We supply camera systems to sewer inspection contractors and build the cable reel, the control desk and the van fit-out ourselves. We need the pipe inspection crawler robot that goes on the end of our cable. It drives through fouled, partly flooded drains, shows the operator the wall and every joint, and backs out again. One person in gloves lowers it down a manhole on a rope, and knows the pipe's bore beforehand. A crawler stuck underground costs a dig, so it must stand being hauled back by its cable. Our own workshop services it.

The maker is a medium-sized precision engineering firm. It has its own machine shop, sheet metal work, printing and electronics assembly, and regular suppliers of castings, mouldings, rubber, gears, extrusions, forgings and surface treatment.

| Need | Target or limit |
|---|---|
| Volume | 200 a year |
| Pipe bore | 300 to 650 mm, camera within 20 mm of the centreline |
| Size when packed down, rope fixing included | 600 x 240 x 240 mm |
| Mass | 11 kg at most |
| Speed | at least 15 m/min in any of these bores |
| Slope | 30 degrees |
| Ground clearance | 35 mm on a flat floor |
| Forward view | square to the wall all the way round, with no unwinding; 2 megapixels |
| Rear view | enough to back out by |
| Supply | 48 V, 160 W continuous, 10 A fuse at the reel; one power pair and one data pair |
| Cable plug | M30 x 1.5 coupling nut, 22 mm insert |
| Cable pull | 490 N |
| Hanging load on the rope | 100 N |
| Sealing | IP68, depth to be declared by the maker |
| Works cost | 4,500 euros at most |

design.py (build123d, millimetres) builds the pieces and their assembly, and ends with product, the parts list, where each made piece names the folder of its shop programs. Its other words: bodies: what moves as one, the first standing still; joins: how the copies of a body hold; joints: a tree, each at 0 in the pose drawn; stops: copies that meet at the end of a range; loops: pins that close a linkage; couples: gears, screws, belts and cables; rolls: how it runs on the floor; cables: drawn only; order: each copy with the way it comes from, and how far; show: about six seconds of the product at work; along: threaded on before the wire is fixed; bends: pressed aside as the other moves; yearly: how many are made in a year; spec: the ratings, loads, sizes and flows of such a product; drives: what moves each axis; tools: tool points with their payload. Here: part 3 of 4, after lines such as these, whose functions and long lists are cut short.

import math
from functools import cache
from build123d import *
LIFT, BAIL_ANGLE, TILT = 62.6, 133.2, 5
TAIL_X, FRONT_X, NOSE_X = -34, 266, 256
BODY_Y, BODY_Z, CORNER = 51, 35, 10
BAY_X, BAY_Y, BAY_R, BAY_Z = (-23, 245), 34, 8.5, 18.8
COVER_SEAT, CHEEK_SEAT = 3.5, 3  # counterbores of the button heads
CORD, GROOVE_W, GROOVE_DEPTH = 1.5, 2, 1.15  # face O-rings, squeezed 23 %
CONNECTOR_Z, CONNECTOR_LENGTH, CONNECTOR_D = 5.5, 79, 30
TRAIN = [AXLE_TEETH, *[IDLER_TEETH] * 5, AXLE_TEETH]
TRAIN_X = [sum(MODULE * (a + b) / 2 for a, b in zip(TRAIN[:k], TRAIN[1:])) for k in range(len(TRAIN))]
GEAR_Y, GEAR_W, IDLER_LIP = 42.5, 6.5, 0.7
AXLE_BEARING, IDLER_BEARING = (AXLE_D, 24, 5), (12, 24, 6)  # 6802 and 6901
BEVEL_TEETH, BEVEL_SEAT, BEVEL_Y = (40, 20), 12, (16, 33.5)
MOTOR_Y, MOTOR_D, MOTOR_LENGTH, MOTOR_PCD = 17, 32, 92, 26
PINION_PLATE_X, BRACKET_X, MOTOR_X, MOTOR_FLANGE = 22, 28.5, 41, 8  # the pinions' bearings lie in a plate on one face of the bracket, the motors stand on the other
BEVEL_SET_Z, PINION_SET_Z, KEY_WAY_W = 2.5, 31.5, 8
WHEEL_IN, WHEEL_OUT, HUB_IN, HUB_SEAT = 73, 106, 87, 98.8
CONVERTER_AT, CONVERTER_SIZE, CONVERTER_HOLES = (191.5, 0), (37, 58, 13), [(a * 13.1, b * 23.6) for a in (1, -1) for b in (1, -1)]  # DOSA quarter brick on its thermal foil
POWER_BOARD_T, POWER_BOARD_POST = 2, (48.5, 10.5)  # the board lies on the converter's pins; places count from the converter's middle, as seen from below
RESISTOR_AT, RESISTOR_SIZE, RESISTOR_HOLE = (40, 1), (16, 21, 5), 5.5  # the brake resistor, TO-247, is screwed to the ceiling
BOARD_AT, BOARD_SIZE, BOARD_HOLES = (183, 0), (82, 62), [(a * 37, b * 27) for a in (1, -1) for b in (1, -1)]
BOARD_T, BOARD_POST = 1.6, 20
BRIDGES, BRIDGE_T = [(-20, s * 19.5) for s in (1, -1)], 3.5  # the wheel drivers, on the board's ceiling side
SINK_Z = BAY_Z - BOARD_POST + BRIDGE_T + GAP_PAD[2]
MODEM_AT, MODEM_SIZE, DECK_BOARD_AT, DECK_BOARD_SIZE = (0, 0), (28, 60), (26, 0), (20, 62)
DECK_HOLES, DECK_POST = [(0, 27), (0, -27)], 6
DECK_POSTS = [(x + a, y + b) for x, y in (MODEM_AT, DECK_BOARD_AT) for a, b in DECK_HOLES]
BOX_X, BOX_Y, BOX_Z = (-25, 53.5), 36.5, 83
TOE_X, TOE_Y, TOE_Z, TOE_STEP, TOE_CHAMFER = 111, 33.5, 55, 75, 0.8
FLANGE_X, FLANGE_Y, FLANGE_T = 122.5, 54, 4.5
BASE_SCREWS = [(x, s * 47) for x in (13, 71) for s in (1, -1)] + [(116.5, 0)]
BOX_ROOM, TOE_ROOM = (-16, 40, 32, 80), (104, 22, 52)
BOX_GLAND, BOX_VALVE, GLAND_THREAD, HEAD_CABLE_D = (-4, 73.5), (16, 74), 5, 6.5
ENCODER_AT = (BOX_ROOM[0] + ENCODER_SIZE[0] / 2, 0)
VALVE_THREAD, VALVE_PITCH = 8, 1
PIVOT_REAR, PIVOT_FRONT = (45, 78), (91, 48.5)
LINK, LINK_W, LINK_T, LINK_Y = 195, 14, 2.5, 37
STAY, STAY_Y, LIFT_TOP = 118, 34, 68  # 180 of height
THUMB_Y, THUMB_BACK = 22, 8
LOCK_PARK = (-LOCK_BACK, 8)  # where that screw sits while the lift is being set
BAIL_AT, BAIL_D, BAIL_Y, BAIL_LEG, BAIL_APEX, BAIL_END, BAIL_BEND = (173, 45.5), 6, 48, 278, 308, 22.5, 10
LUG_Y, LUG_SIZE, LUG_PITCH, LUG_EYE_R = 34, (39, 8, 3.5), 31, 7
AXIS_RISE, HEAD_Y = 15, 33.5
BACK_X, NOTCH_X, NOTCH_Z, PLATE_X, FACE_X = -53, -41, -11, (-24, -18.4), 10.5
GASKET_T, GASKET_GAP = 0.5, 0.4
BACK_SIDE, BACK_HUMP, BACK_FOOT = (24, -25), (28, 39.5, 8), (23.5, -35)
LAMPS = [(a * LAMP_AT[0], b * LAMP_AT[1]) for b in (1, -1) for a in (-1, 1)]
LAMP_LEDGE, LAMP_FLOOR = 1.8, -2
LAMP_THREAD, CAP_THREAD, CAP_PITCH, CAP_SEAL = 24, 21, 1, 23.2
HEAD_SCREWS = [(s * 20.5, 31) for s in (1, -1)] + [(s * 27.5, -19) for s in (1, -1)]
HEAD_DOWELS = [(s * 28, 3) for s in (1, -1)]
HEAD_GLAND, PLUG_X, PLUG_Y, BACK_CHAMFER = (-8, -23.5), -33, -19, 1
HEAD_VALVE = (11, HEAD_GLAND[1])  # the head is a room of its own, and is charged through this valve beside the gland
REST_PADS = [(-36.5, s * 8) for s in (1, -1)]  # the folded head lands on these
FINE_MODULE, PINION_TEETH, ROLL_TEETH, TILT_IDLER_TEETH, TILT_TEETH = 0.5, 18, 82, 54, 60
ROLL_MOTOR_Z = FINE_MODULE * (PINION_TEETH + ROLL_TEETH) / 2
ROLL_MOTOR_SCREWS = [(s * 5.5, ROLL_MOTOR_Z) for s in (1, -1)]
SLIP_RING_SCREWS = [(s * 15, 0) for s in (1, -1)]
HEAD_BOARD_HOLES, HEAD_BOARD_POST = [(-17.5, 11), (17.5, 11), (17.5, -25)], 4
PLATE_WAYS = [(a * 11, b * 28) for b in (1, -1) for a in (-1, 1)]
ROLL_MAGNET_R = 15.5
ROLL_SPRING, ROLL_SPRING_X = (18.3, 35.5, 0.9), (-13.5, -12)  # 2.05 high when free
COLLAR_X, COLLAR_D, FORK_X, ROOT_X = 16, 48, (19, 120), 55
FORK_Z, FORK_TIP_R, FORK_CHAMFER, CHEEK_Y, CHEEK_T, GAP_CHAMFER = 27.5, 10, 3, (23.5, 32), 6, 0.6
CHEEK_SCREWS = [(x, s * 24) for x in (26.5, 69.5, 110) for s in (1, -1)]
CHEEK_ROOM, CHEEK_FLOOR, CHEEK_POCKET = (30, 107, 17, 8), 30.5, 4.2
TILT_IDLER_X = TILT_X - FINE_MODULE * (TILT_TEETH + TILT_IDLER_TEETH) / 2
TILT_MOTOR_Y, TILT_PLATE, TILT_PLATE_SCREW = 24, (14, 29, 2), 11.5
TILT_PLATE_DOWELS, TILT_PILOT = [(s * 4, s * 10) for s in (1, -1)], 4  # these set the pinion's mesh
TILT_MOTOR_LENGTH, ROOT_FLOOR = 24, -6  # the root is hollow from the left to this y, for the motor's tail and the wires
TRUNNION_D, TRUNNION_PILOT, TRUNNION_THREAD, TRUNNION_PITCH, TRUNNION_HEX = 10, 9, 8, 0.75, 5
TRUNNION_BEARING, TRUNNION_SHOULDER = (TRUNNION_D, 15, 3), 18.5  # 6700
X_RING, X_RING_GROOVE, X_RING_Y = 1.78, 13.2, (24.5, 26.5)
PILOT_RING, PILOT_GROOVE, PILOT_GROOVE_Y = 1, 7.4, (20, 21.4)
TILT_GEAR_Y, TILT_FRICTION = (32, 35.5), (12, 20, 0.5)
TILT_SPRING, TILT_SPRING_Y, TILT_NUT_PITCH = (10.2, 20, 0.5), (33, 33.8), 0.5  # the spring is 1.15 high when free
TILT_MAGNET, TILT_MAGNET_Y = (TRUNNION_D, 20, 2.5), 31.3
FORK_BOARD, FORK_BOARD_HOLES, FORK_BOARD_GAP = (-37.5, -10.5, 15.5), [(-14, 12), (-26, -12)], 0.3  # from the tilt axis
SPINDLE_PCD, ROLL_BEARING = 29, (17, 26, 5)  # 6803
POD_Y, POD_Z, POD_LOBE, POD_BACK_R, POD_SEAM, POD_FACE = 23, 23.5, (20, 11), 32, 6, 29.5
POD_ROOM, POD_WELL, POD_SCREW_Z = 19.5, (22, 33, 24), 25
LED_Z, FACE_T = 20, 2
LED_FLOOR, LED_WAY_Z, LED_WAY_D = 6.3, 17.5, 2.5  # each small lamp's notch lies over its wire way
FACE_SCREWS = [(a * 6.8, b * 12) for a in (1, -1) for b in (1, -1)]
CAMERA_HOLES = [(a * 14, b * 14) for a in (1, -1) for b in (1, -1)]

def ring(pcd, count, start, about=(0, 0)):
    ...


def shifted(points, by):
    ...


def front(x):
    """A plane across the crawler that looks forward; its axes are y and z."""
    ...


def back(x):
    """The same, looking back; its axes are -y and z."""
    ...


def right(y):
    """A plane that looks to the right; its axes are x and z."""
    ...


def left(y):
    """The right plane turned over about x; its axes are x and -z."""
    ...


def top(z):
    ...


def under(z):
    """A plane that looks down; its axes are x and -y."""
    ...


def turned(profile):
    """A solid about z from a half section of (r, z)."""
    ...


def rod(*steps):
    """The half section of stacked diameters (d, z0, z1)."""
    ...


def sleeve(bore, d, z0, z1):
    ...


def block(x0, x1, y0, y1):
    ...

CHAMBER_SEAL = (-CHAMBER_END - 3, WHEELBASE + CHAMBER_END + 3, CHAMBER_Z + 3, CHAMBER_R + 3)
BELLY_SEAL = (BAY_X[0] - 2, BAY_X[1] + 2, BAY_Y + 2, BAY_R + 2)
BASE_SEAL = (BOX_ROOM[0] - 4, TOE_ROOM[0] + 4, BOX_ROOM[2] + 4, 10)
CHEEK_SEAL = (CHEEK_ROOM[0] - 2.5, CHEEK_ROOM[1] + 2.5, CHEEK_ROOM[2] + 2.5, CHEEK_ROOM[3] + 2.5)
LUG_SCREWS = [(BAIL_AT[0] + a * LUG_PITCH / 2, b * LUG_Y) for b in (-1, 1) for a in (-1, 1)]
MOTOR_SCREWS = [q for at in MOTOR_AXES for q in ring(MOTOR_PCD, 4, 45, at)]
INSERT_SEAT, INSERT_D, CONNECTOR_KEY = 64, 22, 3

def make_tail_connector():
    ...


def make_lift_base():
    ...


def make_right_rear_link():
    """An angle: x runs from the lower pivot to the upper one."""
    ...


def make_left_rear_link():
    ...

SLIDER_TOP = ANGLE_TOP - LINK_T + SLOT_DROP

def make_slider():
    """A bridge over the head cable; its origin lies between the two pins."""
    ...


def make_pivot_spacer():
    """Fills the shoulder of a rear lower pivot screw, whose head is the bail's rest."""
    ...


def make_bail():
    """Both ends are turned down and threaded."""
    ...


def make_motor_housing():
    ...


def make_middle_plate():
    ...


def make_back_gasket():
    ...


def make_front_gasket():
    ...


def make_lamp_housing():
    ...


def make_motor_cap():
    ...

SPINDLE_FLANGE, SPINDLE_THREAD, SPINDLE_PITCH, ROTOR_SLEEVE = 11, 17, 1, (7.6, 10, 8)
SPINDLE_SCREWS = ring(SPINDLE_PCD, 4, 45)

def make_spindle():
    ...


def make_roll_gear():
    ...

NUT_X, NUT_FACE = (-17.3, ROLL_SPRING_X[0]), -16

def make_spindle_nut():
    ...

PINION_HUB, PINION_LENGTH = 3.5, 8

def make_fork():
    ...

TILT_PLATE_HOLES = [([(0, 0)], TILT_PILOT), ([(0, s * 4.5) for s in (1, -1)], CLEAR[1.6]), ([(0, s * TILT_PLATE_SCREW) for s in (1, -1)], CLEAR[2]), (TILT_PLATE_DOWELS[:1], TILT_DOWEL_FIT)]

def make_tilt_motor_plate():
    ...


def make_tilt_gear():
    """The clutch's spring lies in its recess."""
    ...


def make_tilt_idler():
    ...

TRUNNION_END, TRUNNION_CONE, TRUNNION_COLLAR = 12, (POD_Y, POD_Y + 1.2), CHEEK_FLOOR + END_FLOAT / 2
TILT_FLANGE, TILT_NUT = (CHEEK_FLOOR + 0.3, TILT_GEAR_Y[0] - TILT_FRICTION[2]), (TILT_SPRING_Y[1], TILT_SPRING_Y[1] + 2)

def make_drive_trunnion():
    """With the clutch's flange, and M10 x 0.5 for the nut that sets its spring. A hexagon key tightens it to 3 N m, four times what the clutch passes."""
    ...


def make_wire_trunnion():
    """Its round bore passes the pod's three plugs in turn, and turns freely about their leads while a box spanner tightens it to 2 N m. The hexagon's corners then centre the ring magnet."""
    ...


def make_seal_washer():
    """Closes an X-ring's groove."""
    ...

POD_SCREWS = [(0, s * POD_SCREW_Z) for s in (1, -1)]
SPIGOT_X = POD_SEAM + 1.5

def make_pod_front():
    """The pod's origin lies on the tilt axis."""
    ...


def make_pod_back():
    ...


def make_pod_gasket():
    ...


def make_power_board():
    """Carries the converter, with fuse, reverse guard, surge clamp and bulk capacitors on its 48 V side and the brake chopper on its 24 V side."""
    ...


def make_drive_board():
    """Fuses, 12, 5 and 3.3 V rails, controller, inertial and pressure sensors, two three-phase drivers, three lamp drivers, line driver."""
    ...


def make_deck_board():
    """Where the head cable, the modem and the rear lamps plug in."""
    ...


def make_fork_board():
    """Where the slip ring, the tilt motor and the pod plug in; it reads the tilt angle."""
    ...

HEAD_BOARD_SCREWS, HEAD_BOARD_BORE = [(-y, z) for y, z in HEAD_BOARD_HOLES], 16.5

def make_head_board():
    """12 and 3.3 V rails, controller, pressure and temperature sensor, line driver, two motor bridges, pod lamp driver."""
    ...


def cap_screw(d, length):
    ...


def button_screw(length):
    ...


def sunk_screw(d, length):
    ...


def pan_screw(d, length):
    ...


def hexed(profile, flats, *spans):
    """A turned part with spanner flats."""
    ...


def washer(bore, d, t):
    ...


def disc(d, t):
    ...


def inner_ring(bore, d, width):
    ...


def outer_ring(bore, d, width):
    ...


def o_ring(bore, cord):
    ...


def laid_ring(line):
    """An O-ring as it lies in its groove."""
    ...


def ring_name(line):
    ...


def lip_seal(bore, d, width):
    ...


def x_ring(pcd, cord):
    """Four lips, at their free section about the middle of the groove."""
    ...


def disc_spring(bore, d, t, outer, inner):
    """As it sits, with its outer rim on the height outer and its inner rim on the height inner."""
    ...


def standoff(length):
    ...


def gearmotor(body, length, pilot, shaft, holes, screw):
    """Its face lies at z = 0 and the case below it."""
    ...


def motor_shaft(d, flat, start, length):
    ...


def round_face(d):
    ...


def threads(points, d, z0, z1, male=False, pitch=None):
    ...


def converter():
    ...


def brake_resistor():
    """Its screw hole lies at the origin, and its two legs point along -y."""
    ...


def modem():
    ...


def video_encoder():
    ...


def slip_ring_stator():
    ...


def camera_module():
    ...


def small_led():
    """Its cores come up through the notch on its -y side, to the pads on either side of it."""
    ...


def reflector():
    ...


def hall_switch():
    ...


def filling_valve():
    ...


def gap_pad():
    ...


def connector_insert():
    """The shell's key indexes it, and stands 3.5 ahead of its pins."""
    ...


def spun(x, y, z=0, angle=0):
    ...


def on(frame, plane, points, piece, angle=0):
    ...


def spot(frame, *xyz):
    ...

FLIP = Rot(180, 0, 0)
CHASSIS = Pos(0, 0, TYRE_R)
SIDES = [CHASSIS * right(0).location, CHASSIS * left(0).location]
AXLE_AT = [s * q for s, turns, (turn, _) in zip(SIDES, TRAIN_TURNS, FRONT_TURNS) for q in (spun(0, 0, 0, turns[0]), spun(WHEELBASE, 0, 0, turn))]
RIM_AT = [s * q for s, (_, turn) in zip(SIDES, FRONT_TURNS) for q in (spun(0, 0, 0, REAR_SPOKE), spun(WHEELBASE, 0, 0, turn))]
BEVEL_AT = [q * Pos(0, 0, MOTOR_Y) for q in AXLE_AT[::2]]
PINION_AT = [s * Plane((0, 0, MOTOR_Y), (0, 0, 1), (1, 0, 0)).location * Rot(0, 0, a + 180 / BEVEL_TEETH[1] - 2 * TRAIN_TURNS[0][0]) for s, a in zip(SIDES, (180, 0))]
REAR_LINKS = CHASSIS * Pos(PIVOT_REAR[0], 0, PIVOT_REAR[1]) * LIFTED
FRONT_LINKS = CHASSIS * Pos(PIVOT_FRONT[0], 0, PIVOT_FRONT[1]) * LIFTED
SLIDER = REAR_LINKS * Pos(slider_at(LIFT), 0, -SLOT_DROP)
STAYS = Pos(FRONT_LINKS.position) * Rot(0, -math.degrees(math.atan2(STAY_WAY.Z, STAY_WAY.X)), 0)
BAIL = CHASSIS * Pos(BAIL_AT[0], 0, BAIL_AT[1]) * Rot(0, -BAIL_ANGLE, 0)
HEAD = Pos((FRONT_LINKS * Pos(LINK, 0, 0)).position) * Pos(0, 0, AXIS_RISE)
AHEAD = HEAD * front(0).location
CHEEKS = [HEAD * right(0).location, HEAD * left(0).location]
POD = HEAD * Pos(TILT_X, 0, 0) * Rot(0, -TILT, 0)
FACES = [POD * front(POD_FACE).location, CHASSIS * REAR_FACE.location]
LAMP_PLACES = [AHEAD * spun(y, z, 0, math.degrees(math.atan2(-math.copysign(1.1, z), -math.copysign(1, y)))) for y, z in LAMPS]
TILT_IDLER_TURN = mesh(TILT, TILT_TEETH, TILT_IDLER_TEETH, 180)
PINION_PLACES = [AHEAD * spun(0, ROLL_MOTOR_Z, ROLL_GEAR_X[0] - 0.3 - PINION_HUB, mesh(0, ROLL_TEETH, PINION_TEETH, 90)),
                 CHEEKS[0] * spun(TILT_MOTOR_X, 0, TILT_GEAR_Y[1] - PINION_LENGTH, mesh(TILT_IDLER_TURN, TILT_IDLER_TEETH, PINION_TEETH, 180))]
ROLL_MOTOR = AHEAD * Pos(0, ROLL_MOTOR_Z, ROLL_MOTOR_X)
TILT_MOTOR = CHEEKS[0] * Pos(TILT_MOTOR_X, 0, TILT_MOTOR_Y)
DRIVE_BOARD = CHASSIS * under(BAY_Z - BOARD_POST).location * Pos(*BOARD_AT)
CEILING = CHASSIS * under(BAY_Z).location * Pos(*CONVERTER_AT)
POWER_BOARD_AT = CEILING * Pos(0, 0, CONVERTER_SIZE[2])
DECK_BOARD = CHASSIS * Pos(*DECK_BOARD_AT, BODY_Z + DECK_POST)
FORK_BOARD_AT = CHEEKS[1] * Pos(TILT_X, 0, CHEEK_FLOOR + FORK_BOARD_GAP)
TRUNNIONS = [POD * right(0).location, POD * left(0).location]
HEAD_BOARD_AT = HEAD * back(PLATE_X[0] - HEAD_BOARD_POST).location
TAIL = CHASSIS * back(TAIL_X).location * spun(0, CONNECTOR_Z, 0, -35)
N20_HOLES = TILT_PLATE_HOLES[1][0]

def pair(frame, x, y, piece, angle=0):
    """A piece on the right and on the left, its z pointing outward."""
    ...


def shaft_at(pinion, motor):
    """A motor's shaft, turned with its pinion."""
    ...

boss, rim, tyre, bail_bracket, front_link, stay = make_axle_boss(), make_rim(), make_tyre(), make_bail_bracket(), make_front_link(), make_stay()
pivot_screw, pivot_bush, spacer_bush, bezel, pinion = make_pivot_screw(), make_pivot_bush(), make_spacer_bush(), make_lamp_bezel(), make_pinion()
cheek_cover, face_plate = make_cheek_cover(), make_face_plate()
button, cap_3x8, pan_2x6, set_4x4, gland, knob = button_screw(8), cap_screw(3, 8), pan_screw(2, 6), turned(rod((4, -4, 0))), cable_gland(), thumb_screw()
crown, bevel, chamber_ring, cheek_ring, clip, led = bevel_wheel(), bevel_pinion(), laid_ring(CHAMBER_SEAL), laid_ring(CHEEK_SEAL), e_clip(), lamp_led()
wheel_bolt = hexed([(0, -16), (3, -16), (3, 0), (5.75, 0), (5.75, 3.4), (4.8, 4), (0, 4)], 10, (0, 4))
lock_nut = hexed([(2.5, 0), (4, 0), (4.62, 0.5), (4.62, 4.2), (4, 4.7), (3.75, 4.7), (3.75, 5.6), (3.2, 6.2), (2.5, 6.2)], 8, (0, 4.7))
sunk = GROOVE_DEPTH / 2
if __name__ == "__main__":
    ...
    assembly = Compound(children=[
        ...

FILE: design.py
        *[q * Pos(0, 0, MOTOR_X) * Rot(0, 180, 0) * motor_shaft(8, 3, 4, 22) for q in PINION_AT],  # Drive motor shaft
        *on(CHASSIS, back(MOTOR_X - MOTOR_FLANGE), MOTOR_SCREWS, cap_screw(3, 12)),  # Motor screw
        *[q * rim for q in RIM_AT],  # Rim
        *[q * tyre for q in RIM_AT],  # Tyre
        *[q * Pos(0, 0, HUB_SEAT) * washer(6.4, 18, 1.6) for q in RIM_AT],  # Wheel washer
        *[q * Pos(0, 0, HUB_SEAT + 1.6) * washer(6.1, 11.8, 1.6) for q in RIM_AT],  # Lock washer
        *[q * Pos(0, 0, HUB_SEAT + 3.2) * wheel_bolt for q in RIM_AT],  # Wheel bolt
        TAIL * make_tail_connector(),  # Tail connector-1
        TAIL * Pos(0, 0, sunk) * o_ring(28.5, CORD),  # Connector ring-1
        TAIL * Pos(0, 0, INSERT_SEAT) * connector_insert(),  # Connector insert-1
        CEILING * converter(),  # Power converter-1
        POWER_BOARD_AT * make_power_board(),  # Power board-1
        *on(POWER_BOARD_AT, top(POWER_BOARD_T), CONVERTER_HOLES, cap_screw(3, 20)),  # Converter screw
        CEILING * Pos(*POWER_BOARD_POST) * standoff(CONVERTER_SIZE[2]),  # Power board post-1
        CEILING * Pos(*RESISTOR_AT) * brake_resistor(),  # Brake resistor-1
        CEILING * Pos(*RESISTOR_AT, RESISTOR_SIZE[2]) * cap_screw(3, 10),  # Resistor screw-1
        *on(CHASSIS, under(BAY_Z), shifted(BOARD_HOLES, BOARD_AT), standoff(BOARD_POST)),  # Board post
        *on(CHASSIS, under(SINK_Z), shifted(BRIDGES, BOARD_AT), gap_pad()),  # Gap pad
        DRIVE_BOARD * make_drive_board(),  # Drive board-1
        *on(DRIVE_BOARD, top(BOARD_T), BOARD_HOLES, pan_screw(3, 6)),  # Board screw
        *on(CHASSIS, top(BODY_Z), DECK_POSTS, standoff(DECK_POST)),  # Deck post
        *on(CHASSIS, top(BODY_Z + DECK_POST), [MODEM_AT], modem()),  # Tether modem
        DECK_BOARD * make_deck_board(),  # Deck board-1
        *on(CHASSIS, top(BODY_Z + DECK_POST + BOARD_T), DECK_POSTS, pan_screw(3, 6)),  # Board screw
        *on(POWER_BOARD_AT, top(POWER_BOARD_T), [POWER_BOARD_POST], pan_screw(3, 6)),  # Board screw
        CHASSIS * make_lift_base(),  # Lift base-1
        CHASSIS * Pos(0, 0, BODY_Z + sunk) * laid_ring(BASE_SEAL),  # Base ring-1
        *on(CHASSIS, top(BODY_Z + FLANGE_T), BASE_SCREWS, sunk_screw(4, 10)),  # Base screw
        *on(CHASSIS, front(BOX_X[1]), [BOX_GLAND], gland),  # Cable gland
        *on(HEAD, back(NOTCH_X), [(-HEAD_GLAND[0], HEAD_GLAND[1])], gland, 30),  # Cable gland
        *on(CHASSIS, front(BOX_X[1]), [BOX_VALVE], filling_valve()),  # Filling valve
        *on(HEAD, back(NOTCH_X), [(-HEAD_VALVE[0], HEAD_VALVE[1])], filling_valve(), 30),  # Filling valve
        FACES[1] * Pos(0, 0, -21) * turned([(0, 0), (6.97, 0), (6.97, 18), (5, 18), (3, 16.5), (0, 17.2)]),  # Rear camera-1
        *on(CHASSIS, under(BOX_ROOM[3]), [ENCODER_AT], video_encoder()),  # Video encoder
        REAR_LINKS * make_right_rear_link(),  # Right rear link-1
        REAR_LINKS * make_left_rear_link(),  # Left rear link-1
        *[FRONT_LINKS * right(y).location * front_link for y in (LINK_Y, -LINK_Y - LINK_T)],  # Front link
        *pair(STAYS, 0, STAY_Y, stay),  # Stay
        SLIDER * make_slider(),  # Slider-1
        *on(SLIDER, top(SLIDER_TOP + LINK_T), [(-THUMB_BACK, -THUMB_Y), (-THUMB_BACK, THUMB_Y)], knob),  # Thumb screw
        *on(SLIDER, top(SLIDER_TOP), [LOCK_PARK], knob),  # Thumb screw
        *pair(REAR_LINKS, 0, BOX_Y, pivot_screw, 65),  # Pivot screw
        *pair(FRONT_LINKS, 0, TOE_Y, pivot_screw, -52),  # Pivot screw
        *pair(REAR_LINKS, LINK, HEAD_Y, pivot_screw, -22),  # Pivot screw
        *pair(FRONT_LINKS, LINK, HEAD_Y, pivot_screw, -30),  # Pivot screw
        *pair(SLIDER, 0, HEAD_Y, pivot_screw, 80),  # Pivot screw
        *pair(REAR_LINKS, 0, LINK_Y, pivot_bush),  # Pivot bush
        *pair(FRONT_LINKS, 0, LINK_Y, pivot_bush),  # Pivot bush
        *pair(STAYS, 0, STAY_Y, pivot_bush),  # Pivot bush
        *pair(STAYS, STAY, STAY_Y, pivot_bush),  # Pivot bush
        *pair(REAR_LINKS, LINK, LINK_Y, spacer_bush),  # Spacer bush
        *pair(FRONT_LINKS, LINK, LINK_Y, spacer_bush),  # Spacer bush
        *pair(REAR_LINKS, 0, LINK_Y + LINK_T, make_pivot_spacer()),  # Pivot spacer
        BAIL * make_bail(),  # Bail-1
        *[CHASSIS * spun(BAIL_AT[0], y, BODY_Z, a) * bail_bracket for y, a in ((-LUG_Y, 0), (LUG_Y, 180))],  # Bail bracket

        *on(CHASSIS, top(BODY_Z + LUG_SIZE[2]), LUG_SCREWS, button_screw(10)),  # Bail bracket screw
        *pair(BAIL, 0, LUG_Y - LUG_SIZE[1] / 2 - 0.5, washer(5.2, 10, 0.5)),  # Disc spring
        *pair(BAIL, 0, LUG_Y - LUG_SIZE[1] / 2 - 0.5, FLIP * lock_nut),  # Bail nut
        HEAD * make_lamp_housing(),  # Lamp housing-1
        HEAD * make_middle_plate(),  # Middle plate-1
        HEAD * make_motor_housing(),  # Motor housing-1
        HEAD * Pos(PLATE_X[1] + (GASKET_GAP - GASKET_T) / 2, 0, 0) * make_front_gasket(),  # Front gasket-1
        HEAD * Pos(PLATE_X[0] - (GASKET_GAP + GASKET_T) / 2, 0, 0) * make_back_gasket(),  # Back gasket-1
        *on(HEAD, front(sum(PLATE_X) / 2 - 8), HEAD_DOWELS, disc(3, 16)),  # Head dowel
        *on(HEAD, front(PLATE_X[0]), PLATE_WAYS, washer(4, 4.96, PLATE_X[1] - PLATE_X[0])),  # Wire sleeve
        *on(HEAD, back(NOTCH_X), HEAD_SCREWS, cap_screw(3, 30)),  # Head screw
        *on(HEAD, back(BACK_X), [(0, ROLL_MOTOR_Z)], make_motor_cap()),  # Motor cap
        *on(HEAD, back(BACK_X + 0.4), [(0, ROLL_MOTOR_Z)], o_ring(CAP_THREAD, 1)),  # Cap ring
        *on(HEAD, under(BACK_FOOT[1]), [(PLUG_X, -PLUG_Y)], turned([(0, -4), (2, -4), (2, 0), (4, 0), (4, 0.5), (2.5, 1.2), (0, 1.2)])),  # Test plug
        *on(HEAD, top(BACK_FOOT[1]), REST_PADS, turned([(0, -2), (3.35, -2), (4, 0), (0, 0)])),  # Rest pad
        *[q * Pos(0, 0, LAMP_FLOOR) * led for q in LAMP_PLACES],  # Main LED
        *[q * Pos(0, 0, LAMP_FLOOR + 1.6) * reflector() for q in LAMP_PLACES],  # Reflector
        *[q * Pos(0, 0, LAMP_LEDGE + 0.6) * o_ring(20, 1.5) for q in LAMP_PLACES],  # Lamp ring
        *[q * Pos(0, 0, LAMP_LEDGE + 1.2) * disc(22.8, 2) for q in LAMP_PLACES],  # Lamp glass
        *on(HEAD, front(FACE_X), LAMPS, bezel),  # Lamp bezel
        AHEAD * Pos(0, 0, FACE_X - 5) * lip_seal(20, 30, 5),  # Spindle seal-1
        AHEAD * Pos(0, 0, -1) * outer_ring(*ROLL_BEARING),  # Front roll bearing outer-1
        AHEAD * Pos(0, 0, -1) * inner_ring(*ROLL_BEARING),  # Front roll bearing inner-1
        AHEAD * Pos(0, 0, PLATE_X[0] + 1) * outer_ring(*AXLE_BEARING),  # Rear roll bearing outer-1
        AHEAD * Pos(0, 0, PLATE_X[0] + 1) * inner_ring(*AXLE_BEARING),  # Rear roll bearing inner-1
        AHEAD * make_spindle(),  # Spindle-1
        AHEAD * Pos(0, 0, COLLAR_X + sunk) * o_ring(14.5, CORD),  # Spindle ring-1
        *on(HEAD, back(SPINDLE_FLANGE), SPINDLE_SCREWS, sunk_screw(3, 10)),  # Spindle screw
        AHEAD * make_roll_gear(),  # Roll gear-1
        AHEAD * disc_spring(*ROLL_SPRING, *ROLL_SPRING_X[::-1]),  # Roll clutch spring-1
        AHEAD * make_spindle_nut(),  # Spindle nut-1
        ROLL_MOTOR * gearmotor(round_face(16), 43, (4.9, 0.8), 3, [(y, 0) for y, _ in ROLL_MOTOR_SCREWS], (2, 3.5)),  # Roll motor-1
        shaft_at(PINION_PLACES[0], ROLL_MOTOR) * motor_shaft(3, 1, 2, 11.5),  # Roll motor shaft-1
        *on(HEAD, front(PLATE_X[1]), ROLL_MOTOR_SCREWS, sunk_screw(2, 5)),  # Roll motor screw
        *[q * pinion for q in PINION_PLACES],  # Pinion
        *[q * left(3.5).location * Pos(0, -PINION_HUB / 2) * turned(rod((2, -2.5, 0))) for q in PINION_PLACES],  # Pinion set screw
        HEAD * back(PLATE_X[0]).location * slip_ring_stator(),  # Slip ring stator-1
        HEAD * back(PLATE_X[0]).location * turned(rod((7.96, -9, 4))),  # Slip ring rotor-1
        AHEAD * Pos(0, 0, PLATE_X[0] + 1) * washer(*ROTOR_SLEEVE),  # Rotor sleeve-1
        *on(HEAD, back(PLATE_X[0] - 1.5), SLIP_RING_SCREWS, pan_2x6),  # Slip ring screw
        *on(HEAD, back(PLATE_X[0]), HEAD_BOARD_SCREWS, washer(2.2, 4, HEAD_BOARD_POST)),  # Board spacer
        HEAD_BOARD_AT * make_head_board(),  # Head board-1
        *on(HEAD_BOARD_AT, top(BOARD_T), HEAD_BOARD_SCREWS, pan_screw(2, 10)),  # Head board screw
        AHEAD * Pos(0, -ROLL_MAGNET_R, NUT_FACE) * disc(3, 2),  # Home magnet-1
        AHEAD * Pos(0, -ROLL_MAGNET_R, PLATE_X[1]) * hall_switch(),  # Hall switch-1
        HEAD * make_fork(),  # Fork-1
        *[c * Pos(0, 0, CHEEK_Y[1]) * cheek_cover for c in CHEEKS],  # Cheek cover
        *[c * Pos(0, 0, CHEEK_Y[1] + sunk) * cheek_ring for c in CHEEKS],  # Cheek ring
        *[c * Pos(*q, CHEEK_Y[1] + CHEEK_T - CHEEK_SEAT) * button for c in CHEEKS for q in CHEEK_SCREWS],  # Cheek screw
        TILT_MOTOR * gearmotor(block(-5, 5, -6, 6), TILT_MOTOR_LENGTH, (TILT_PILOT - 0.02, 0.7), 3, N20_HOLES, (1.6, 2.2)),  # Tilt motor-1
        shaft_at(PINION_PLACES[1], TILT_MOTOR) * motor_shaft(3, 1, 2, 10),  # Tilt motor shaft-1
        TILT_MOTOR * make_tilt_motor_plate(),  # Tilt motor plate-1
        *on(TILT_MOTOR, top(TILT_PLATE[2]), N20_HOLES, pan_screw(1.6, 4)),  # Tilt motor screw
        *on(TILT_MOTOR, top(TILT_PLATE[2]), TILT_PLATE_HOLES[2][0], pan_2x6),  # Tilt plate screw
        *on(TILT_MOTOR, top(-4), TILT_PLATE_DOWELS, disc(2, 6)),  # Tilt plate dowel
        CHEEKS[0] * Pos(TILT_IDLER_X, 0, CHEEK_FLOOR - 5) * disc(4, 10),  # Tilt idler pin-1
        CHEEKS[0] * spun(TILT_IDLER_X, 0, 0, TILT_IDLER_TURN) * make_tilt_idler(),  # Tilt idler-1
        TRUNNIONS[0] * make_drive_trunnion(),  # Drive trunnion-1
        TRUNNIONS[0] * Pos(0, 0, TILT_FLANGE[1]) * washer(*TILT_FRICTION),  # Friction washer-1
        TRUNNIONS[0] * make_tilt_gear(),  # Tilt gear-1
        TRUNNIONS[0] * disc_spring(*TILT_SPRING, *TILT_SPRING_Y),  # Tilt clutch spring-1
        TRUNNIONS[0] * hexed(sleeve(TRUNNION_D, 14.6, *TILT_NUT), 13, TILT_NUT),  # Tilt clutch nut-1
        TRUNNIONS[1] * make_wire_trunnion(),  # Wire trunnion-1
        TRUNNIONS[1] * Pos(0, 0, TILT_MAGNET_Y) * washer(*TILT_MAGNET),  # Tilt magnet-1
        *on(FORK_BOARD_AT, top(-FORK_BOARD_GAP), FORK_BOARD_HOLES, washer(2.2, 5, FORK_BOARD_GAP)),  # Fork board washer
        FORK_BOARD_AT * make_fork_board(),  # Fork board-1
        *on(FORK_BOARD_AT, top(BOARD_T), FORK_BOARD_HOLES, pan_2x6),  # Fork board screw
        *pair(POD, 0, sum(X_RING_Y) / 2, x_ring((TRUNNION_D + X_RING_GROOVE) / 2, X_RING)),  # Trunnion seal
        *pair(POD, 0, 0, make_seal_washer()),  # Seal washer
        *pair(POD, 0, sum(PILOT_GROOVE_Y) / 2, o_ring(7, PILOT_RING)),  # Trunnion ring
        *pair(POD, 0, CHEEK_FLOOR - TRUNNION_BEARING[2], outer_ring(*TRUNNION_BEARING)),  # Tilt bearing outer
        *pair(POD, 0, CHEEK_FLOOR - TRUNNION_BEARING[2], inner_ring(*TRUNNION_BEARING)),  # Tilt bearing inner
        POD * make_pod_back(),  # Pod back-1
        POD * make_pod_front(),  # Pod front-1
        POD * Pos(POD_SEAM - (GASKET_GAP + GASKET_T) / 2, 0, 0) * make_pod_gasket(),  # Pod gasket-1
        *on(POD, back(-5), POD_SCREWS, cap_screw(3, 16)),  # Pod screw
        POD * front(SPIGOT_X).location * camera_module(),  # Front camera-1
        *on(POD, front(SPIGOT_X + BOARD_T), CAMERA_HOLES, pan_2x6),  # Camera screw
        *[f * face_plate for f in FACES],  # Face plate
        *[f * Pos(*q, FACE_T) * sunk_screw(2, 6) for f in FACES for q in FACE_SCREWS],  # Face screw
        *[f * Pos(0, 0, -2) * disc(17.8, 2) for f in FACES],  # Camera glass
        *[f * Pos(0, 0, -2.4) * o_ring(16, 1) for f in FACES],  # Camera ring
        *[f * Pos(0, s * LED_Z, -2) * disc(10.8, 2) for f in FACES for s in (1, -1)],  # LED glass
        *[f * Pos(0, s * LED_Z, -2.4) * o_ring(9, 1) for f in FACES for s in (1, -1)],  # LED ring
        *[f * Rot(0, 0, a) * Pos(0, LED_Z, -LED_FLOOR) * small_led() for f in FACES for a in (0, 180)],  # Small LED
    ])


# ---------------------------------------------------------------- the product
def n(name, *numbers):
    return [f"{name}-{k}" for k in numbers or (1,)]


def run(name, first, last):
    return n(name, *range(first, last + 1))


def put(copies, way=None, travel=40):
    return {"put": copies, "from": way, "travel": travel} if way else {"put": copies}


def led_in(copies, *moves):
    return {"put": copies, "path": [list(m) for m in moves]}


def times(way, k):
    return [round(v * k, 3) for v in way]


def group(name, *steps):
    return {"group": name, "steps": list(steps)}


def made(material, finish, *names, **more):
    return {name: {"folder": name.lower().replace(" ", "_"), "material": material, "finish": finish, **more} for name in names}


def bought(what, *names, **more):
    return {name: {"bought": what, **more} for name in names}


def posts(name, length):
    return bought(f"hexagon standoff M3 x {length}, male and female", name, finish="brass", material="brass C360", threads=threads(MIDDLE, 3, 0, -5, True) + threads(MIDDLE, 3, length, length - 5.5))


def hinge(name, base, frame, axis, **more):
    return {"name": name, "type": "hinge", "on": base, "moves": more.pop("moves", name), "at": spot(frame, 0, 0, 0), "axis": axis, **more}


def way_of(frame, *xyz):
    return [round(v, 5) for v in (frame * Pos(*xyz)).position - frame.position]


def wire(d, finish, *points):
    """Points are (body, frame, place, heading)."""
    return {"d": d, "finish": finish, "through": [[body, spot(frame, *at), way_of(frame, *heading)] for body, frame, at, heading in points]}


def loom(d, body, frame, *points, finish="black rubber"):
    return wire(d, finish, *[(body, frame, *q) for q in points])


FORE, AFT, UP, DOWN, RIGHT, LEFT = [1, 0, 0], [-1, 0, 0], [0, 0, 1], [0, 0, -1], [0, -1, 0], [0, 1, 0]
ALUMINIUM, STAINLESS, SHEET = "aluminium 6061-T6", "stainless steel 303", "stainless steel 304"
GREY, LIGHT, BRIGHT, STEEL = "#a5a199 anodised aluminium", "#c0bfbb anodised aluminium", "#e2e2e0 anodised aluminium", "stainless steel"
RUBBER = {"finish": "black rubber", "material": "rubber NBR"}
GLASS = {"finish": "clear", "material": "glass"}
MIDDLE = [(0, 0)]
POD_THREAD = threads(MIDDLE, TRUNNION_THREAD, TRUNNION_SHOULDER - 1.2, TRUNNION_END, True, TRUNNION_PITCH)
DRIVE_MOTOR = "brushless DC motor 32 mm with 27:1 gear head and Hall sensors, 24 V 50 W, 111 rpm, 2.9 N m"
ROLL_UNIT = "DC motor 16 mm with gear head, encoder and flat lead, 12 V 1.5 W, 23 rpm, 0.17 N m"
TILT_UNIT = "DC motor N20 with gear head, 12 V 1 W, 16 rpm, 0.12 N m"
SLIP_RING = "capsule slip ring 15.5 mm with flange, 12 ways, 2 A, 100 Mbit"

pieces = {
    **made(ALUMINIUM, GREY, "Side cover", "Belly plate", "Middle plate", "Cheek cover", "Pod front", "Fork", "Slider", "Motor bracket", "Pinion plate"),
    **made(ALUMINIUM, GREY, "Pod back", threads=[{"male": False, "d": TRUNNION_THREAD, "pitch": TRUNNION_PITCH, "from": [0, s * TRUNNION_SHOULDER, 0], "to": [0, s * POD_WELL[0] / 2, 0]} for s in (1, -1)]),
    **made(ALUMINIUM, GREY, "Chassis", threads=[{"male": False, "d": 24, "pitch": 1.5, "from": [TAIL_X, 0, CONNECTOR_Z], "to": [BAY_X[0], 0, CONNECTOR_Z]}]),
    **made(ALUMINIUM, LIGHT, "Lift base", threads=[{"male": False, "d": 4, "pitch": 0.7, "from": [x, s * y, z], "to": [x, s * (y - 8.2), z]} for (x, z), y in ((PIVOT_REAR, BOX_Y), (PIVOT_FRONT, TOE_Y)) for s in (1, -1)]),
    **made(ALUMINIUM, GREY, "Motor housing", threads=[{"male": False, "d": CAP_THREAD, "pitch": CAP_PITCH, "from": [BACK_X + 0.8, 0, ROLL_MOTOR_Z], "to": [BACK_X + 4.5, 0, ROLL_MOTOR_Z]}]),
    **made(ALUMINIUM, GREY, "Lamp housing", threads=[{"male": False, "d": LAMP_THREAD, "pitch": CAP_PITCH, "from": [FACE_X, *q], "to": [FACE_X - 7, *q]} for q in LAMPS]),
    **made(ALUMINIUM, "#7d7a74 anodised aluminium", "Motor cap", threads=threads(MIDDLE, CAP_THREAD, -1.5, -5.2, True, CAP_PITCH)),
    **made(ALUMINIUM, "polished aluminium", "Lamp bezel", threads=threads(MIDDLE, LAMP_THREAD, -1.5, -5.5, True, CAP_PITCH)),
    **made(ALUMINIUM, BRIGHT, "Rim", "Face plate"),
    **made(ALUMINIUM, GREY, "Axle boss"),
    **made(ALUMINIUM, "#1b1b1b hard anodised aluminium", "Spindle", threads=threads(MIDDLE, SPINDLE_THREAD, NUT_X[0], -13.8, True, SPINDLE_PITCH)),
    **made("rubber NR", "black rubber", "Tyre"),
    **made("rubber NBR", "black rubber", "Front gasket", "Back gasket", "Pod gasket"),
    **made(STAINLESS, STEEL, "Axle", "Idler pin", "Pivot spacer", "Bail bracket", "Seal washer"),
    **made(STAINLESS, STEEL, "Drive trunnion", threads=POD_THREAD + threads(MIDDLE, TRUNNION_D, TILT_SPRING_Y[0], TILT_NUT[1], True, TILT_NUT_PITCH)),
    **made(STAINLESS, STEEL, "Wire trunnion", threads=POD_THREAD),
    **made(STAINLESS, STEEL, "Spindle nut", threads=threads(MIDDLE, SPINDLE_THREAD, *NUT_X, pitch=SPINDLE_PITCH)),
    **made(STAINLESS, STEEL, "Pivot screw", threads=threads(MIDDLE, 4, -1.2, -7, True)),
    **made(STAINLESS, "polished stainless steel", "Tail connector", threads=threads(MIDDLE, 24, -2.5, -10, True, 1.5)),
    **made(SHEET, STEEL, "Right rear link", "Left rear link", "Front link", "Stay", "Tilt motor plate"),
    **made(SHEET, "polished stainless steel", "Bail"),
    **made("alloy steel 42CrMo4", "blackened steel", "Axle gear", "Idler"),
    **made("brass C360", "brass", "Roll gear", "Pinion", "Tilt idler", "Tilt gear"),
    **made("phosphor bronze", "bronze", "Pivot bush", "Spacer bush"),
    **made("FR4", "green plastic", "Power board", "Drive board", "Deck board", "Head board", "Fork board"),
    **bought("ISO7380 M3x8", "Cover screw", "Belly screw", "Cheek screw", finish=STEEL),
    **bought("ISO7380 M3x10", "Bail bracket screw", finish=STEEL),
    **bought("ISO4762 M3x8", "Boss screw", finish=STEEL),
    **bought("ISO4762 M3x10", "Resistor screw"),
    **bought("ISO4762 M3x20", "Converter screw"),
    **bought("ISO4762 M4x14", "Pinion plate screw"),
    **bought("ISO4762 M3x12", "Motor screw"),
    **bought("ISO4762 M3x16", "Pod screw", finish=STEEL),
    **bought("ISO4762 M3x30", "Head screw", finish=STEEL),
    **bought("ISO4762 M4x16", "Bracket screw"),
    **bought("ISO10642 M4x6", "Grease plug", finish=STEEL),
    **bought("ISO10642 M4x10", "Base screw", finish=STEEL),
    **bought("ISO10642 M3x10", "Spindle screw", finish=STEEL),
    **bought("ISO10642 M2x6", "Face screw", finish=STEEL),
    **bought("ISO10642 M2x5", "Roll motor screw"),
    **bought("ISO7045 M3x6", "Board screw"),
    **bought("ISO7045 M2x6", "Slip ring screw", "Tilt plate screw", "Camera screw", "Fork board screw"),
    **bought("NYLON M2", "Fork board washer"),
    **bought("ISO7045 M2x10", "Head board screw"),
    **bought("ISO7045 M1.6x4", "Tilt motor screw"),
    **bought("ISO4026 M4x4", "Bevel set screw"),
    **bought("ISO4026 M2x2.5", "Pinion set screw"),
    **bought("ISO4017 M6x16", "Wheel bolt", finish=STEEL),
    **bought("ISO7040 M5", "Bail nut", finish=STEEL),
    **bought("disc spring washer DIN 2093 A 10 x 5.2 x 0.5, stainless, 325 N", "Disc spring", finish=STEEL, material=SHEET),
    **bought("wide washer DIN 9021 6.4 x 18 x 1.6, A2", "Wheel washer", finish=STEEL, material=SHEET),
    **bought("spring lock washer DIN 127 6, A2", "Lock washer", finish=STEEL, material=SHEET),
    **bought("knurled thumb screw DIN 464 M4 x 10, A2", "Thumb screw", finish=STEEL, material=SHEET, threads=threads(MIDDLE, 4, 0, -10, True)),
    **bought("disc spring DIN 2093 C 35.5 x 18.3 x 0.9, 2.05 free, 700 N as set", "Roll clutch spring", finish="blackened steel", material="spring steel"),
    **bought("disc spring DIN 2093 C 20 x 10.2 x 0.5, 1.15 free, 220 N as set", "Tilt clutch spring", finish="blackened steel", material="spring steel"),
    **bought("friction washer 12 x 20 x 0.5, phenolic fabric", "Friction washer", finish="#6b4423 plastic", material="phenolic laminate"),
    **bought("panel nut M10 x 0.5, 13 across flats, 2 thick, A2", "Tilt clutch nut", finish=STEEL, material=SHEET, threads=threads(MIDDLE, TRUNNION_D, *TILT_NUT, pitch=TILT_NUT_PITCH)),
    **bought("ISO2338 3x8", "Cover dowel"),
    **bought("ISO2338 3x10", "Pinion plate dowel"),
    **bought("ISO2338 3x16", "Head dowel"),
    **bought("ISO2338 4x20", "Bracket dowel"),
    **bought("ISO2338 2x6", "Tilt plate dowel"),
    **bought("ISO2338 4x10", "Tilt idler pin"),
    **bought("DIN6799 8", "Idler clip", flexible=True),
    **bought("parallel key DIN 6885 A 5 x 5 x 12", "Axle key", finish="steel", material="steel C45"),
    **posts("Board post", BOARD_POST), **posts("Power board post", CONVERTER_SIZE[2]), **posts("Deck post", DECK_POST),
    **bought("nylon spacer 2.2 x 4 x 4", "Board spacer", finish="white plastic", material="PA6"),
    **bought("BEARING 6802", "Axle bearing outer", "Axle bearing inner", "Pinion bearing outer", "Pinion bearing inner", "Rear roll bearing outer", "Rear roll bearing inner"),
    **bought("BEARING 6803", "Front roll bearing outer", "Front roll bearing inner"),
    **bought("BEARING 6901", "Idler bearing outer", "Idler bearing inner"),
    **bought("ball bearing 6700, 10 x 15 x 3", "Tilt bearing outer", "Tilt bearing inner", finish="steel", material="bearing steel 100Cr6"),
    **bought("double-lip shaft seal TC 15 x 24 x 7, NBR", "Axle seal", **RUBBER),
    **bought("double-lip shaft seal TC 20 x 30 x 5, NBR", "Spindle seal", **RUBBER),
    **bought("X-ring rotary seal 10.2 x 1.78, NBR 70, 10 bar either way", "Trunnion seal", **RUBBER),
    **bought(ring_name(CHAMBER_SEAL), "Cover ring", **RUBBER),
    **bought(ring_name(BELLY_SEAL), "Belly ring", **RUBBER),
    **bought(ring_name(BASE_SEAL), "Base ring", **RUBBER),
    **bought(ring_name(CHEEK_SEAL), "Cheek ring", **RUBBER),
    **bought("ORING 27x1", "Boss ring"),
    **bought("ORING 28.5x1.5", "Connector ring"),
    **bought("ORING 21x1", "Cap ring"),
    **bought("ORING 20x1.5", "Lamp ring"),
    **bought("ORING 14.5x1.5", "Spindle ring"),
    **bought("ORING 16x1", "Camera ring"),
    **bought("ORING 9x1", "LED ring"),
    **bought("ORING 7x1", "Trunnion ring"),
    **bought("FOOT 8x2", "Rest pad"),
    **bought("nylon tube 16 x 14", "Wire duct", finish="white plastic", material="PA6"),
    **bought("thermal gap pad 12 x 17 x 2.5, 5 W/mK, squeezed to 2", "Gap pad", finish="#8fa3b8 rubber", material="silicone"),
    **bought("silicone sleeve 7.6 x 10", "Rotor sleeve", finish="white rubber", material="silicone"),
    **bought("silicone sleeve 4 x 5", "Wire sleeve", finish="white rubber", material="silicone"),
    **bought("MAGNET 3x2", "Home magnet"),
    **bought("ring magnet 20 x 10 x 2.5, NdFeB, magnetised across", "Tilt magnet", finish="nickel", grams=4.4),
    **bought("hardened bevel gear, module 1, 40 teeth, D-bore 12", "Bevel wheel", finish="blackened steel", material="steel C45", threads=[{"male": False, "d": 4, "pitch": 0.7, "from": [0, -10, BEVEL_SET_Z], "to": [0, -5, BEVEL_SET_Z]}]),
    **bought("hardened bevel gear, module 1, 20 teeth, hub 15, D-bore 8", "Bevel pinion", finish="blackened steel", material="steel C45", threads=[{"male": False, "d": 4, "pitch": 0.7, "from": [0, -7.5, PINION_SET_Z], "to": [0, -3, PINION_SET_Z]}]),
    **bought(DRIVE_MOTOR, "Drive motor", finish="black paint", grams=410, threads=threads(ring(MOTOR_PCD, 4, 45), 3, 0, -6)),
    **bought(DRIVE_MOTOR, "Drive motor shaft", finish="steel", grams=10),
    **bought(ROLL_UNIT, "Roll motor", finish="zinc steel", grams=32, threads=threads([(y, 0) for y, _ in ROLL_MOTOR_SCREWS], 2, 0, -3.5)),
    **bought(ROLL_UNIT, "Roll motor shaft", finish="steel", grams=1),
    **bought(TILT_UNIT, "Tilt motor", finish="zinc steel", grams=10, threads=threads(N20_HOLES, 1.6, 0, -2.2)),
    **bought(TILT_UNIT, "Tilt motor shaft", finish="steel", grams=1),
    **bought(SLIP_RING, "Slip ring stator", finish="black plastic", grams=9),
    **bought(SLIP_RING, "Slip ring rotor", finish="black plastic", grams=2),
    **bought("DC/DC converter, quarter brick with base plate and thermal foil, 36 to 75 V in, 24 V 400 W out", "Power converter", finish="black plastic", grams=75),
    **bought("thick-film resistor TO-247, insulated, 6.8 ohm 100 W, with lead and plug", "Brake resistor", finish="black plastic", grams=6),
    **bought("two-wire Ethernet modem with switch and serial port, 12 V 3 W", "Tether modem", finish="blue plastic", grams=18),
    **bought("sealed connector insert 22 mm with keyway, 7 pins, 10 A", "Connector insert", finish="black plastic", grams=8),
    **bought("cable gland M12 x 1.5, nickel-plated brass, with O-ring, IP68, for 3 to 6.5 mm", "Cable gland", finish="nickel", grams=12, threads=threads(MIDDLE, 12, 0, -GLAND_THREAD, True, 1.5)),
    **bought("filling valve M8 x 1 with check core, cap and seal", "Filling valve", finish="nickel", grams=10, threads=threads(MIDDLE, VALVE_THREAD, 0, -6, True, VALVE_PITCH)),
    **bought("sealing plug M4, nylon", "Test plug", finish="#c9c23a plastic", material="PA6", threads=threads(MIDDLE, 4, 0, -4, True)),
    **bought("network camera board 32 x 32, 2 megapixels, M12 lens, 12 V 1.5 W", "Front camera", finish="black plastic", grams=14),
    **bought("analogue bullet camera 14 mm, composite video, 12 V 0.8 W", "Rear camera", finish="black plastic", grams=7),
    **bought("network video server module 25 x 50 with heat spreader, composite video to Ethernet, 12 V 1.2 W", "Video encoder", finish="blue plastic", grams=12),
    **bought("white LED 9 V 7 W on an 18 mm metal-core board", "Main LED", finish="#f3e87a plastic", grams=1.5),
    **bought("white LED 9 V 3 W on a notched 8 mm metal-core board", "Small LED", finish="#8a8878 plastic", grams=0.4),
    **bought("LED reflector 18 mm, 3 high, self-adhesive", "Reflector", finish="white plastic", material="PC"),
    **bought("Hall switch TO-92, 3 to 24 V, open collector", "Hall switch", finish="black plastic", grams=0.1),
    **bought("toughened glass disc 22.8 x 2", "Lamp glass", **GLASS),
    **bought("toughened glass disc 17.8 x 2", "Camera glass", **GLASS),
    **bought("toughened glass disc 10.8 x 2", "LED glass", **GLASS),
}

bodies, joints, couples, joins, flank_steps, wheel_steps = {"chassis": n("Chassis")}, [], [], [], [], []
for s, (side, out) in enumerate((("right", RIGHT), ("left", LEFT))):
    wheels = [f"{side} rear wheel", f"{side} front wheel"]
    train = [wheels[0], *[f"{side} idler {k}" for k in range(1, 6)], wheels[1]]
    gears = n("Axle gear", 2 * s + 1) + run("Idler", 5 * s + 1, 5 * s + 5) + n("Axle gear", 2 * s + 2)
    inward = times(out, -1)
    joints += [hinge(name, "chassis", SIDES[s] * Pos(x, 0, GEAR_Y), LEFT) for name, x in zip(train, TRAIN_X)]
    joints += [hinge(f"{side} motor", "chassis", PINION_AT[s] * Pos(0, 0, MOTOR_X), FORE)]
    couples += [{"follows": train[k + 1], "drive": train[k], "ratio": -TRAIN[k] / TRAIN[k + 1], "between": [gears[k + 1], gears[k]]} for k in range(6)]
    couples += [{"follows": f"{side} motor", "drive": wheels[0], "ratio": (1, -1)[s] * BEVEL_TEETH[0] / BEVEL_TEETH[1], "between": n("Bevel pinion", s + 1) + n("Bevel wheel", s + 1)}]
    bodies[f"{side} motor"] = n("Drive motor shaft", s + 1) + n("Bevel pinion", s + 1) + n("Bevel set screw", s + 3) + n("Pinion bearing inner", s + 1)
    joins += [[f"Pinion bearing inner-{s + 1}", f"Bevel pinion-{s + 1}", "press"], [f"Pinion bearing outer-{s + 1}", "Pinion plate-1", "press"]]
    joins += [[f"Bracket dowel-{s + 1}", "Chassis-1", "press"], [f"Pinion plate dowel-{s + 1}", "Motor bracket-1", "press"]]
    flank_steps += [put(n("Axle bearing outer", k) + n("Axle bearing inner", k), out) for k in (4 * s + 1, 4 * s + 3)]
    flank_steps += [put(run("Idler pin", 5 * s + 1, 5 * s + 5), out), put(n("Cover dowel", 2 * s + 1, 2 * s + 2), out)]
    joins += [[dowel, "Chassis-1", "press"] for dowel in n("Cover dowel", 2 * s + 1, 2 * s + 2)]
    for k in range(1, 6):
        pin, clip_, inner, outer = (f"{name}-{5 * s + k}" for name in ("Idler pin", "Idler clip", "Idler bearing inner", "Idler bearing outer"))
        bodies[train[k]] = [gears[k], outer]
        joins += [[pin, "Chassis-1", "press"], [outer, gears[k], "press"], [inner, pin, "press"], [clip_, pin, "snap"]]
        flank_steps += [group(train[k], put([gears[k]]), put([outer, inner], out, 15)), put([f"@{train[k]}"], out), led_in([clip_], (-14, 0, 0), times(out, 30))]
    for k, wheel in enumerate(wheels, 2 * s + 1):
        bodies[wheel] = [f"{name}-{k}" for name in ("Axle", "Axle key", "Axle gear", "Rim", "Tyre", "Wheel washer", "Lock washer", "Wheel bolt")] + n("Axle bearing inner", 2 * k - 1, 2 * k)
        joins += [[f"Tyre-{k}", f"Rim-{k}", "overmould"], [f"Axle seal-{k}", f"Axle boss-{k}", "press"], [f"Axle bearing outer-{2 * k - 1}", "Chassis-1", "press"], [f"Axle bearing outer-{2 * k}", f"Axle boss-{k}", "press"]]
        joins += [[inner, f"Axle-{k}", "press"] for inner in n("Axle bearing inner", 2 * k - 1, 2 * k)]
        flank_steps += [group(f"{wheel} axle", put(n("Axle", k)), put(n("Axle key", k), way_of(AXLE_AT[k - 1], 0, -1, 0), 10), put(n("Axle gear", k), inward)), put([f"@{wheel} axle"], out, 50)]
        wheel_steps += [group(wheel, put(n("Rim", k)), put(n("Tyre", k), out)), put([f"@{wheel}"], out)]
        wheel_steps += [put(n(name, k), out, 25) for name in ("Wheel washer", "Lock washer", "Wheel bolt")]
    bodies[wheels[0]] += n("Bevel wheel", s + 1) + n("Bevel set screw", s + 1)
    flank_steps += [group(f"{side} cover", put(n("Side cover", s + 1)), put(n("Cover ring", s + 1), inward, 10)), put([f"@{side} cover"], out, 55)]
    flank_steps += [put(run("Cover screw", 12 * s + 1, 12 * s + 12) + n("Grease plug", s + 1), out, 20), put(n("Boss ring", 2 * s + 1, 2 * s + 2), out, 50)]
    for k in (2 * s + 1, 2 * s + 2):
        flank_steps += [group(f"boss {k}", put(n("Axle boss", k)), put(n("Axle bearing outer", 2 * k) + n("Axle bearing inner", 2 * k), inward, 15), put(n("Axle seal", k), out, 15)), put([f"@boss {k}"], out, 55)]
    flank_steps += [put(run("Boss screw", 8 * s + 1, 8 * s + 8), out, 20)]


def window_steps(k, out):
    """Lamps, rings, glasses and face plate of the front (1) or rear (2) camera."""
    two = (2 * k - 1, 2 * k)
    return [put(n("Small LED", *two), out, 15), put(n("Camera ring", k) + n("LED ring", *two), out, 15), put(n("Camera glass", k) + n("LED glass", *two), out, 15),
            put(n("Face plate", k), out, 15), put(run("Face screw", 4 * k - 3, 4 * k), out, 15)]


def cheek_steps(k, out):
    return [group(f"cheek {k}", put(n("Cheek cover", k)), put(n("Cheek ring", k), times(out, -1), 10)), put([f"@cheek {k}"], out, 15), put(run("Cheek screw", 6 * k - 5, 6 * k), out, 15)]


def link_steps(name, link, bushes, out):
    return [group(name, put([link]), put(bushes, times(out, -1), 10)), put([f"@{name}"], out, 30)]


window_copies = [c for step in window_steps(1, FORE) for c in step["put"]]

bodies |= {
    "rear links": n("Right rear link") + n("Left rear link") + n("Pivot bush", 1, 2) + n("Spacer bush", 1, 2),
    "front links": n("Front link", 1, 2) + n("Pivot bush", 3, 4) + n("Spacer bush", 3, 4),
    "stays": n("Stay", 1, 2) + run("Pivot bush", 5, 8),
    "slider": n("Slider") + n("Thumb screw", 1, 2, 3) + n("Pivot screw", 9, 10),
    "bail": n("Bail") + n("Bail nut", 1, 2) + n("Disc spring", 1, 2),
    "head": [*[f"{name}-1" for name in ("Lamp housing", "Middle plate", "Motor housing", "Front gasket", "Back gasket", "Motor cap", "Cap ring", "Test plug", "Spindle seal", "Front roll bearing outer",
                                        "Rear roll bearing outer", "Roll motor", "Slip ring stator", "Head board", "Hall switch")],
             *[c for name in ("Head screw", "Wire sleeve", "Main LED", "Reflector", "Lamp ring", "Lamp glass", "Lamp bezel") for c in run(name, 1, 4)],
             *[c for name in ("Head dowel", "Roll motor screw", "Slip ring screw", "Rest pad") for c in n(name, 1, 2)],
             *run("Board spacer", 1, 3), *run("Head board screw", 1, 3), *run("Pivot screw", 5, 8), "Cable gland-2", "Filling valve-2"],
    "roll motor": n("Roll motor shaft") + n("Pinion") + n("Pinion set screw"),
    "fork": [*[f"{name}-1" for name in ("Fork", "Spindle", "Spindle ring", "Roll gear", "Roll clutch spring", "Spindle nut", "Front roll bearing inner", "Rear roll bearing inner", "Slip ring rotor",
                                        "Rotor sleeve", "Home magnet", "Tilt motor", "Tilt motor plate", "Tilt idler pin", "Fork board")],
             *[c for name in ("Cheek cover", "Cheek ring", "Tilt motor screw", "Tilt plate screw", "Tilt plate dowel", "Tilt bearing outer", "Trunnion seal", "Seal washer", "Fork board washer", "Fork board screw")
               for c in n(name, 1, 2)],
             *run("Spindle screw", 1, 4), *run("Cheek screw", 1, 12)],
    "tilt motor": n("Tilt motor shaft") + n("Pinion", 2) + n("Pinion set screw", 2),
    "tilt idler": n("Tilt idler"),
    "pod": [*[f"{name}-1" for name in ("Pod back", "Pod front", "Pod gasket", "Front camera", "Drive trunnion", "Friction washer", "Tilt gear", "Tilt clutch spring", "Tilt clutch nut",
                                       "Wire trunnion", "Tilt magnet")],
            *[c for name in ("Tilt bearing inner", "Trunnion ring", "Pod screw") for c in n(name, 1, 2)], *run("Camera screw", 1, 4), *window_copies],
}
joins += [[f"{bush}-{k}", link, "press"] for bush, links in (
    ("Pivot bush", n("Right rear link") + n("Left rear link") + n("Front link", 1, 2) + n("Stay", 1, 2, 1, 2)),
    ("Spacer bush", n("Right rear link") + n("Left rear link") + n("Front link", 1, 2))) for k, link in enumerate(links, 1)]
joins += [[a, b, "press"] for a, b in (
    ("Head dowel-1", "Middle plate-1"), ("Head dowel-2", "Middle plate-1"), ("Spindle seal-1", "Lamp housing-1"), ("Front roll bearing outer-1", "Lamp housing-1"), ("Rear roll bearing outer-1", "Middle plate-1"),
    ("Rear roll bearing inner-1", "Spindle-1"), ("Tilt idler pin-1", "Fork-1"), ("Tilt bearing outer-1", "Fork-1"), ("Tilt bearing outer-2", "Fork-1"), ("Tilt bearing inner-1", "Drive trunnion-1"),
    ("Tilt bearing inner-2", "Wire trunnion-1"), *[(c, "Fork-1") for c in n("Tilt plate dowel", 1, 2)],
    # the soft sleeve turns the slip ring's rotor and lets it float; the slip ring pulls out of it by hand
    ("Slip ring rotor-1", "Rotor sleeve-1"), ("Rotor sleeve-1", "Spindle-1"))]
joins += [["Power converter-1", "Power board-1", "solder"]]
# potting compound, silicone, thermal adhesive and self-adhesive pads
joins += [[a, b, "glue"] for a, b in (
    ("Connector insert-1", "Tail connector-1"), ("Rear camera-1", "Lift base-1"), ("Wire duct-1", "Motor bracket-1"), ("Home magnet-1", "Spindle nut-1"), ("Tilt magnet-1", "Wire trunnion-1"),
    ("Hall switch-1", "Middle plate-1"), ("Small LED-1", "Pod front-1"), ("Small LED-2", "Pod front-1"), ("Small LED-3", "Lift base-1"), ("Small LED-4", "Lift base-1"),
    *[(led_, "Lamp housing-1") for led_ in run("Main LED", 1, 4)], *[(sleeve_, "Middle plate-1") for sleeve_ in run("Wire sleeve", 1, 4)],
    *zip(run("Reflector", 1, 4), run("Main LED", 1, 4)), ("Video encoder-1", "Lift base-1"),
    *[(pad_, "Chassis-1") for pad_ in n("Gap pad", 1, 2)], *[(pad_, "Motor housing-1") for pad_ in n("Rest pad", 1, 2)])]
joins += [[f"{screw}-{k}", f"{into}-{m}", "glue"] for screw, places in (
    ("Pivot screw", [(name, 1) for name in ("Lift base", "Lift base", "Motor housing", "Lamp housing", "Slider") for _ in "RL"]), ("Spindle nut", [("Spindle", 1)]), ("Tail connector", [("Chassis", 1)]),
    ("Drive trunnion", [("Pod back", 1)]), ("Wire trunnion", [("Pod back", 1)]), ("Tilt clutch nut", [("Drive trunnion", 1)]), ("Grease plug", [("Side cover", 1), ("Side cover", 2)]),
    ("Bevel set screw", [(name, m) for name in ("Bevel wheel", "Bevel pinion") for m in (1, 2)]), ("Pinion set screw", [("Pinion", 1), ("Pinion", 2)])) for k, (into, m) in enumerate(places, 1)]

BAIL_RANGE = (-5.1 - BAIL_ANGLE, 162.2 - BAIL_ANGLE)
joints += [
    hinge("lift", "chassis", REAR_LINKS, RIGHT, moves="rear links", range=[-LIFT, LIFT_TOP - LIFT], holds_by=["Thumb screw-1", "Right rear link-1"]),
    hinge("front links", "chassis", FRONT_LINKS, RIGHT),
    hinge("stays", "chassis", STAYS, RIGHT),
    hinge("slider", "stays", SLIDER, RIGHT),
    hinge("head level", "rear links", REAR_LINKS * Pos(LINK, 0, 0), RIGHT, moves="head"),
    hinge("bail", "chassis", BAIL, RIGHT, range=list(BAIL_RANGE), holds_by=["Disc spring-1", "Bail bracket-1"]),
    hinge("head roll", "head", HEAD, FORE, moves="fork"),
    hinge("roll motor", "head", ROLL_MOTOR, FORE),
    hinge("tilt", "fork", POD, RIGHT, moves="pod", range=[-95 - TILT, 95 - TILT]),
    hinge("tilt idler", "fork", CHEEKS[0] * Pos(TILT_IDLER_X, 0, CHEEK_FLOOR), RIGHT),
    hinge("tilt motor", "fork", TILT_MOTOR, RIGHT),
]
couples += [
    {"follows": "roll motor", "drive": "head roll", "ratio": -ROLL_TEETH / PINION_TEETH, "between": ["Pinion-1", "Roll gear-1"]},
    {"follows": "tilt idler", "drive": "tilt", "ratio": -TILT_TEETH / TILT_IDLER_TEETH, "between": ["Tilt idler-1", "Tilt gear-1"]},
    {"follows": "tilt motor", "drive": "tilt idler", "ratio": -TILT_IDLER_TEETH / PINION_TEETH, "between": ["Pinion-2", "Tilt idler-1"]},
]

LOOK, BEHIND = way_of(POD, 1, 0, 0), way_of(POD, -1, 0, 0)
order = [
    put(n("Chassis")), *flank_steps,
    led_in(n("Bevel wheel", 1), (0, 19, 0), (0, 0, -70)), put(n("Bevel set screw", 1), way_of(BEVEL_AT[0], 0, -1, 0), 10),
    led_in(n("Bevel wheel", 2), (0, -19, 0), (0, 0, -70)), put(n("Bevel set screw", 2), way_of(BEVEL_AT[1], 0, -1, 0), 10),
    group("motors", put(n("Motor bracket")), put(n("Wire duct"), AFT, 25), *[put(n("Drive motor", k) + n("Drive motor shaft", k), FORE) for k in (1, 2)], put(run("Motor screw", 1, 8), AFT, 30),
          put(n("Pinion plate dowel", 1, 2), AFT, 15),
          # each pinion is pressed in on the bench, with a tube under its bearing's inner ring; both then slide onto the motors' shafts with the plate
          group("pinion plate", put(n("Pinion plate")), *[put(n("Pinion bearing outer", k) + n("Pinion bearing inner", k), AFT, 15) for k in (1, 2)], *[put(n("Bevel pinion", k), AFT, 25) for k in (1, 2)]),
          put(["@pinion plate"], AFT, 40), put(run("Pinion plate screw", 1, 3), AFT, 20),
          *[put(n("Bevel set screw", k + 2), way_of(PINION_AT[k - 1], 0, -1, 0), 18) for k in (1, 2)]),
    led_in(["@motors"], (9, 0, 0), (0, 0, -70)), put(n("Bracket dowel", 1, 2), UP, 25), put(run("Bracket screw", 1, 4), UP, 25),
    group("tail", put(n("Tail connector")), put(n("Connector insert"), AFT, 30), put(n("Connector ring"), FORE, 20)), put(["@tail"], AFT, 20),
    led_in(n("Brake resistor"), (0, -4, 0), (0, 0, -70)), put(n("Resistor screw") + n("Power board post"), DOWN, 70),
    # the converter is soldered to its board on the bench; nothing is soldered in the bay
    group("power", put(n("Power board")), put(n("Power converter"), UP, 10)), put(["@power"], DOWN, 70),
    put(run("Converter screw", 1, 4) + n("Board screw", 9) + run("Board post", 1, 4) + n("Gap pad", 1, 2), DOWN, 70),
    # the deck loom's plug goes down the hatch and, like the tether's, along the channel over the motors and out ahead of them; the drive board follows, and all are plugged before the belly is closed
    put(n("Drive board"), DOWN, 50), put(run("Board screw", 1, 4), DOWN, 50),
    put(run("Deck post", 1, 4), UP, 15), put(n("Tether modem") + n("Deck board"), UP, 15), put(run("Board screw", 5, 8), UP, 15),
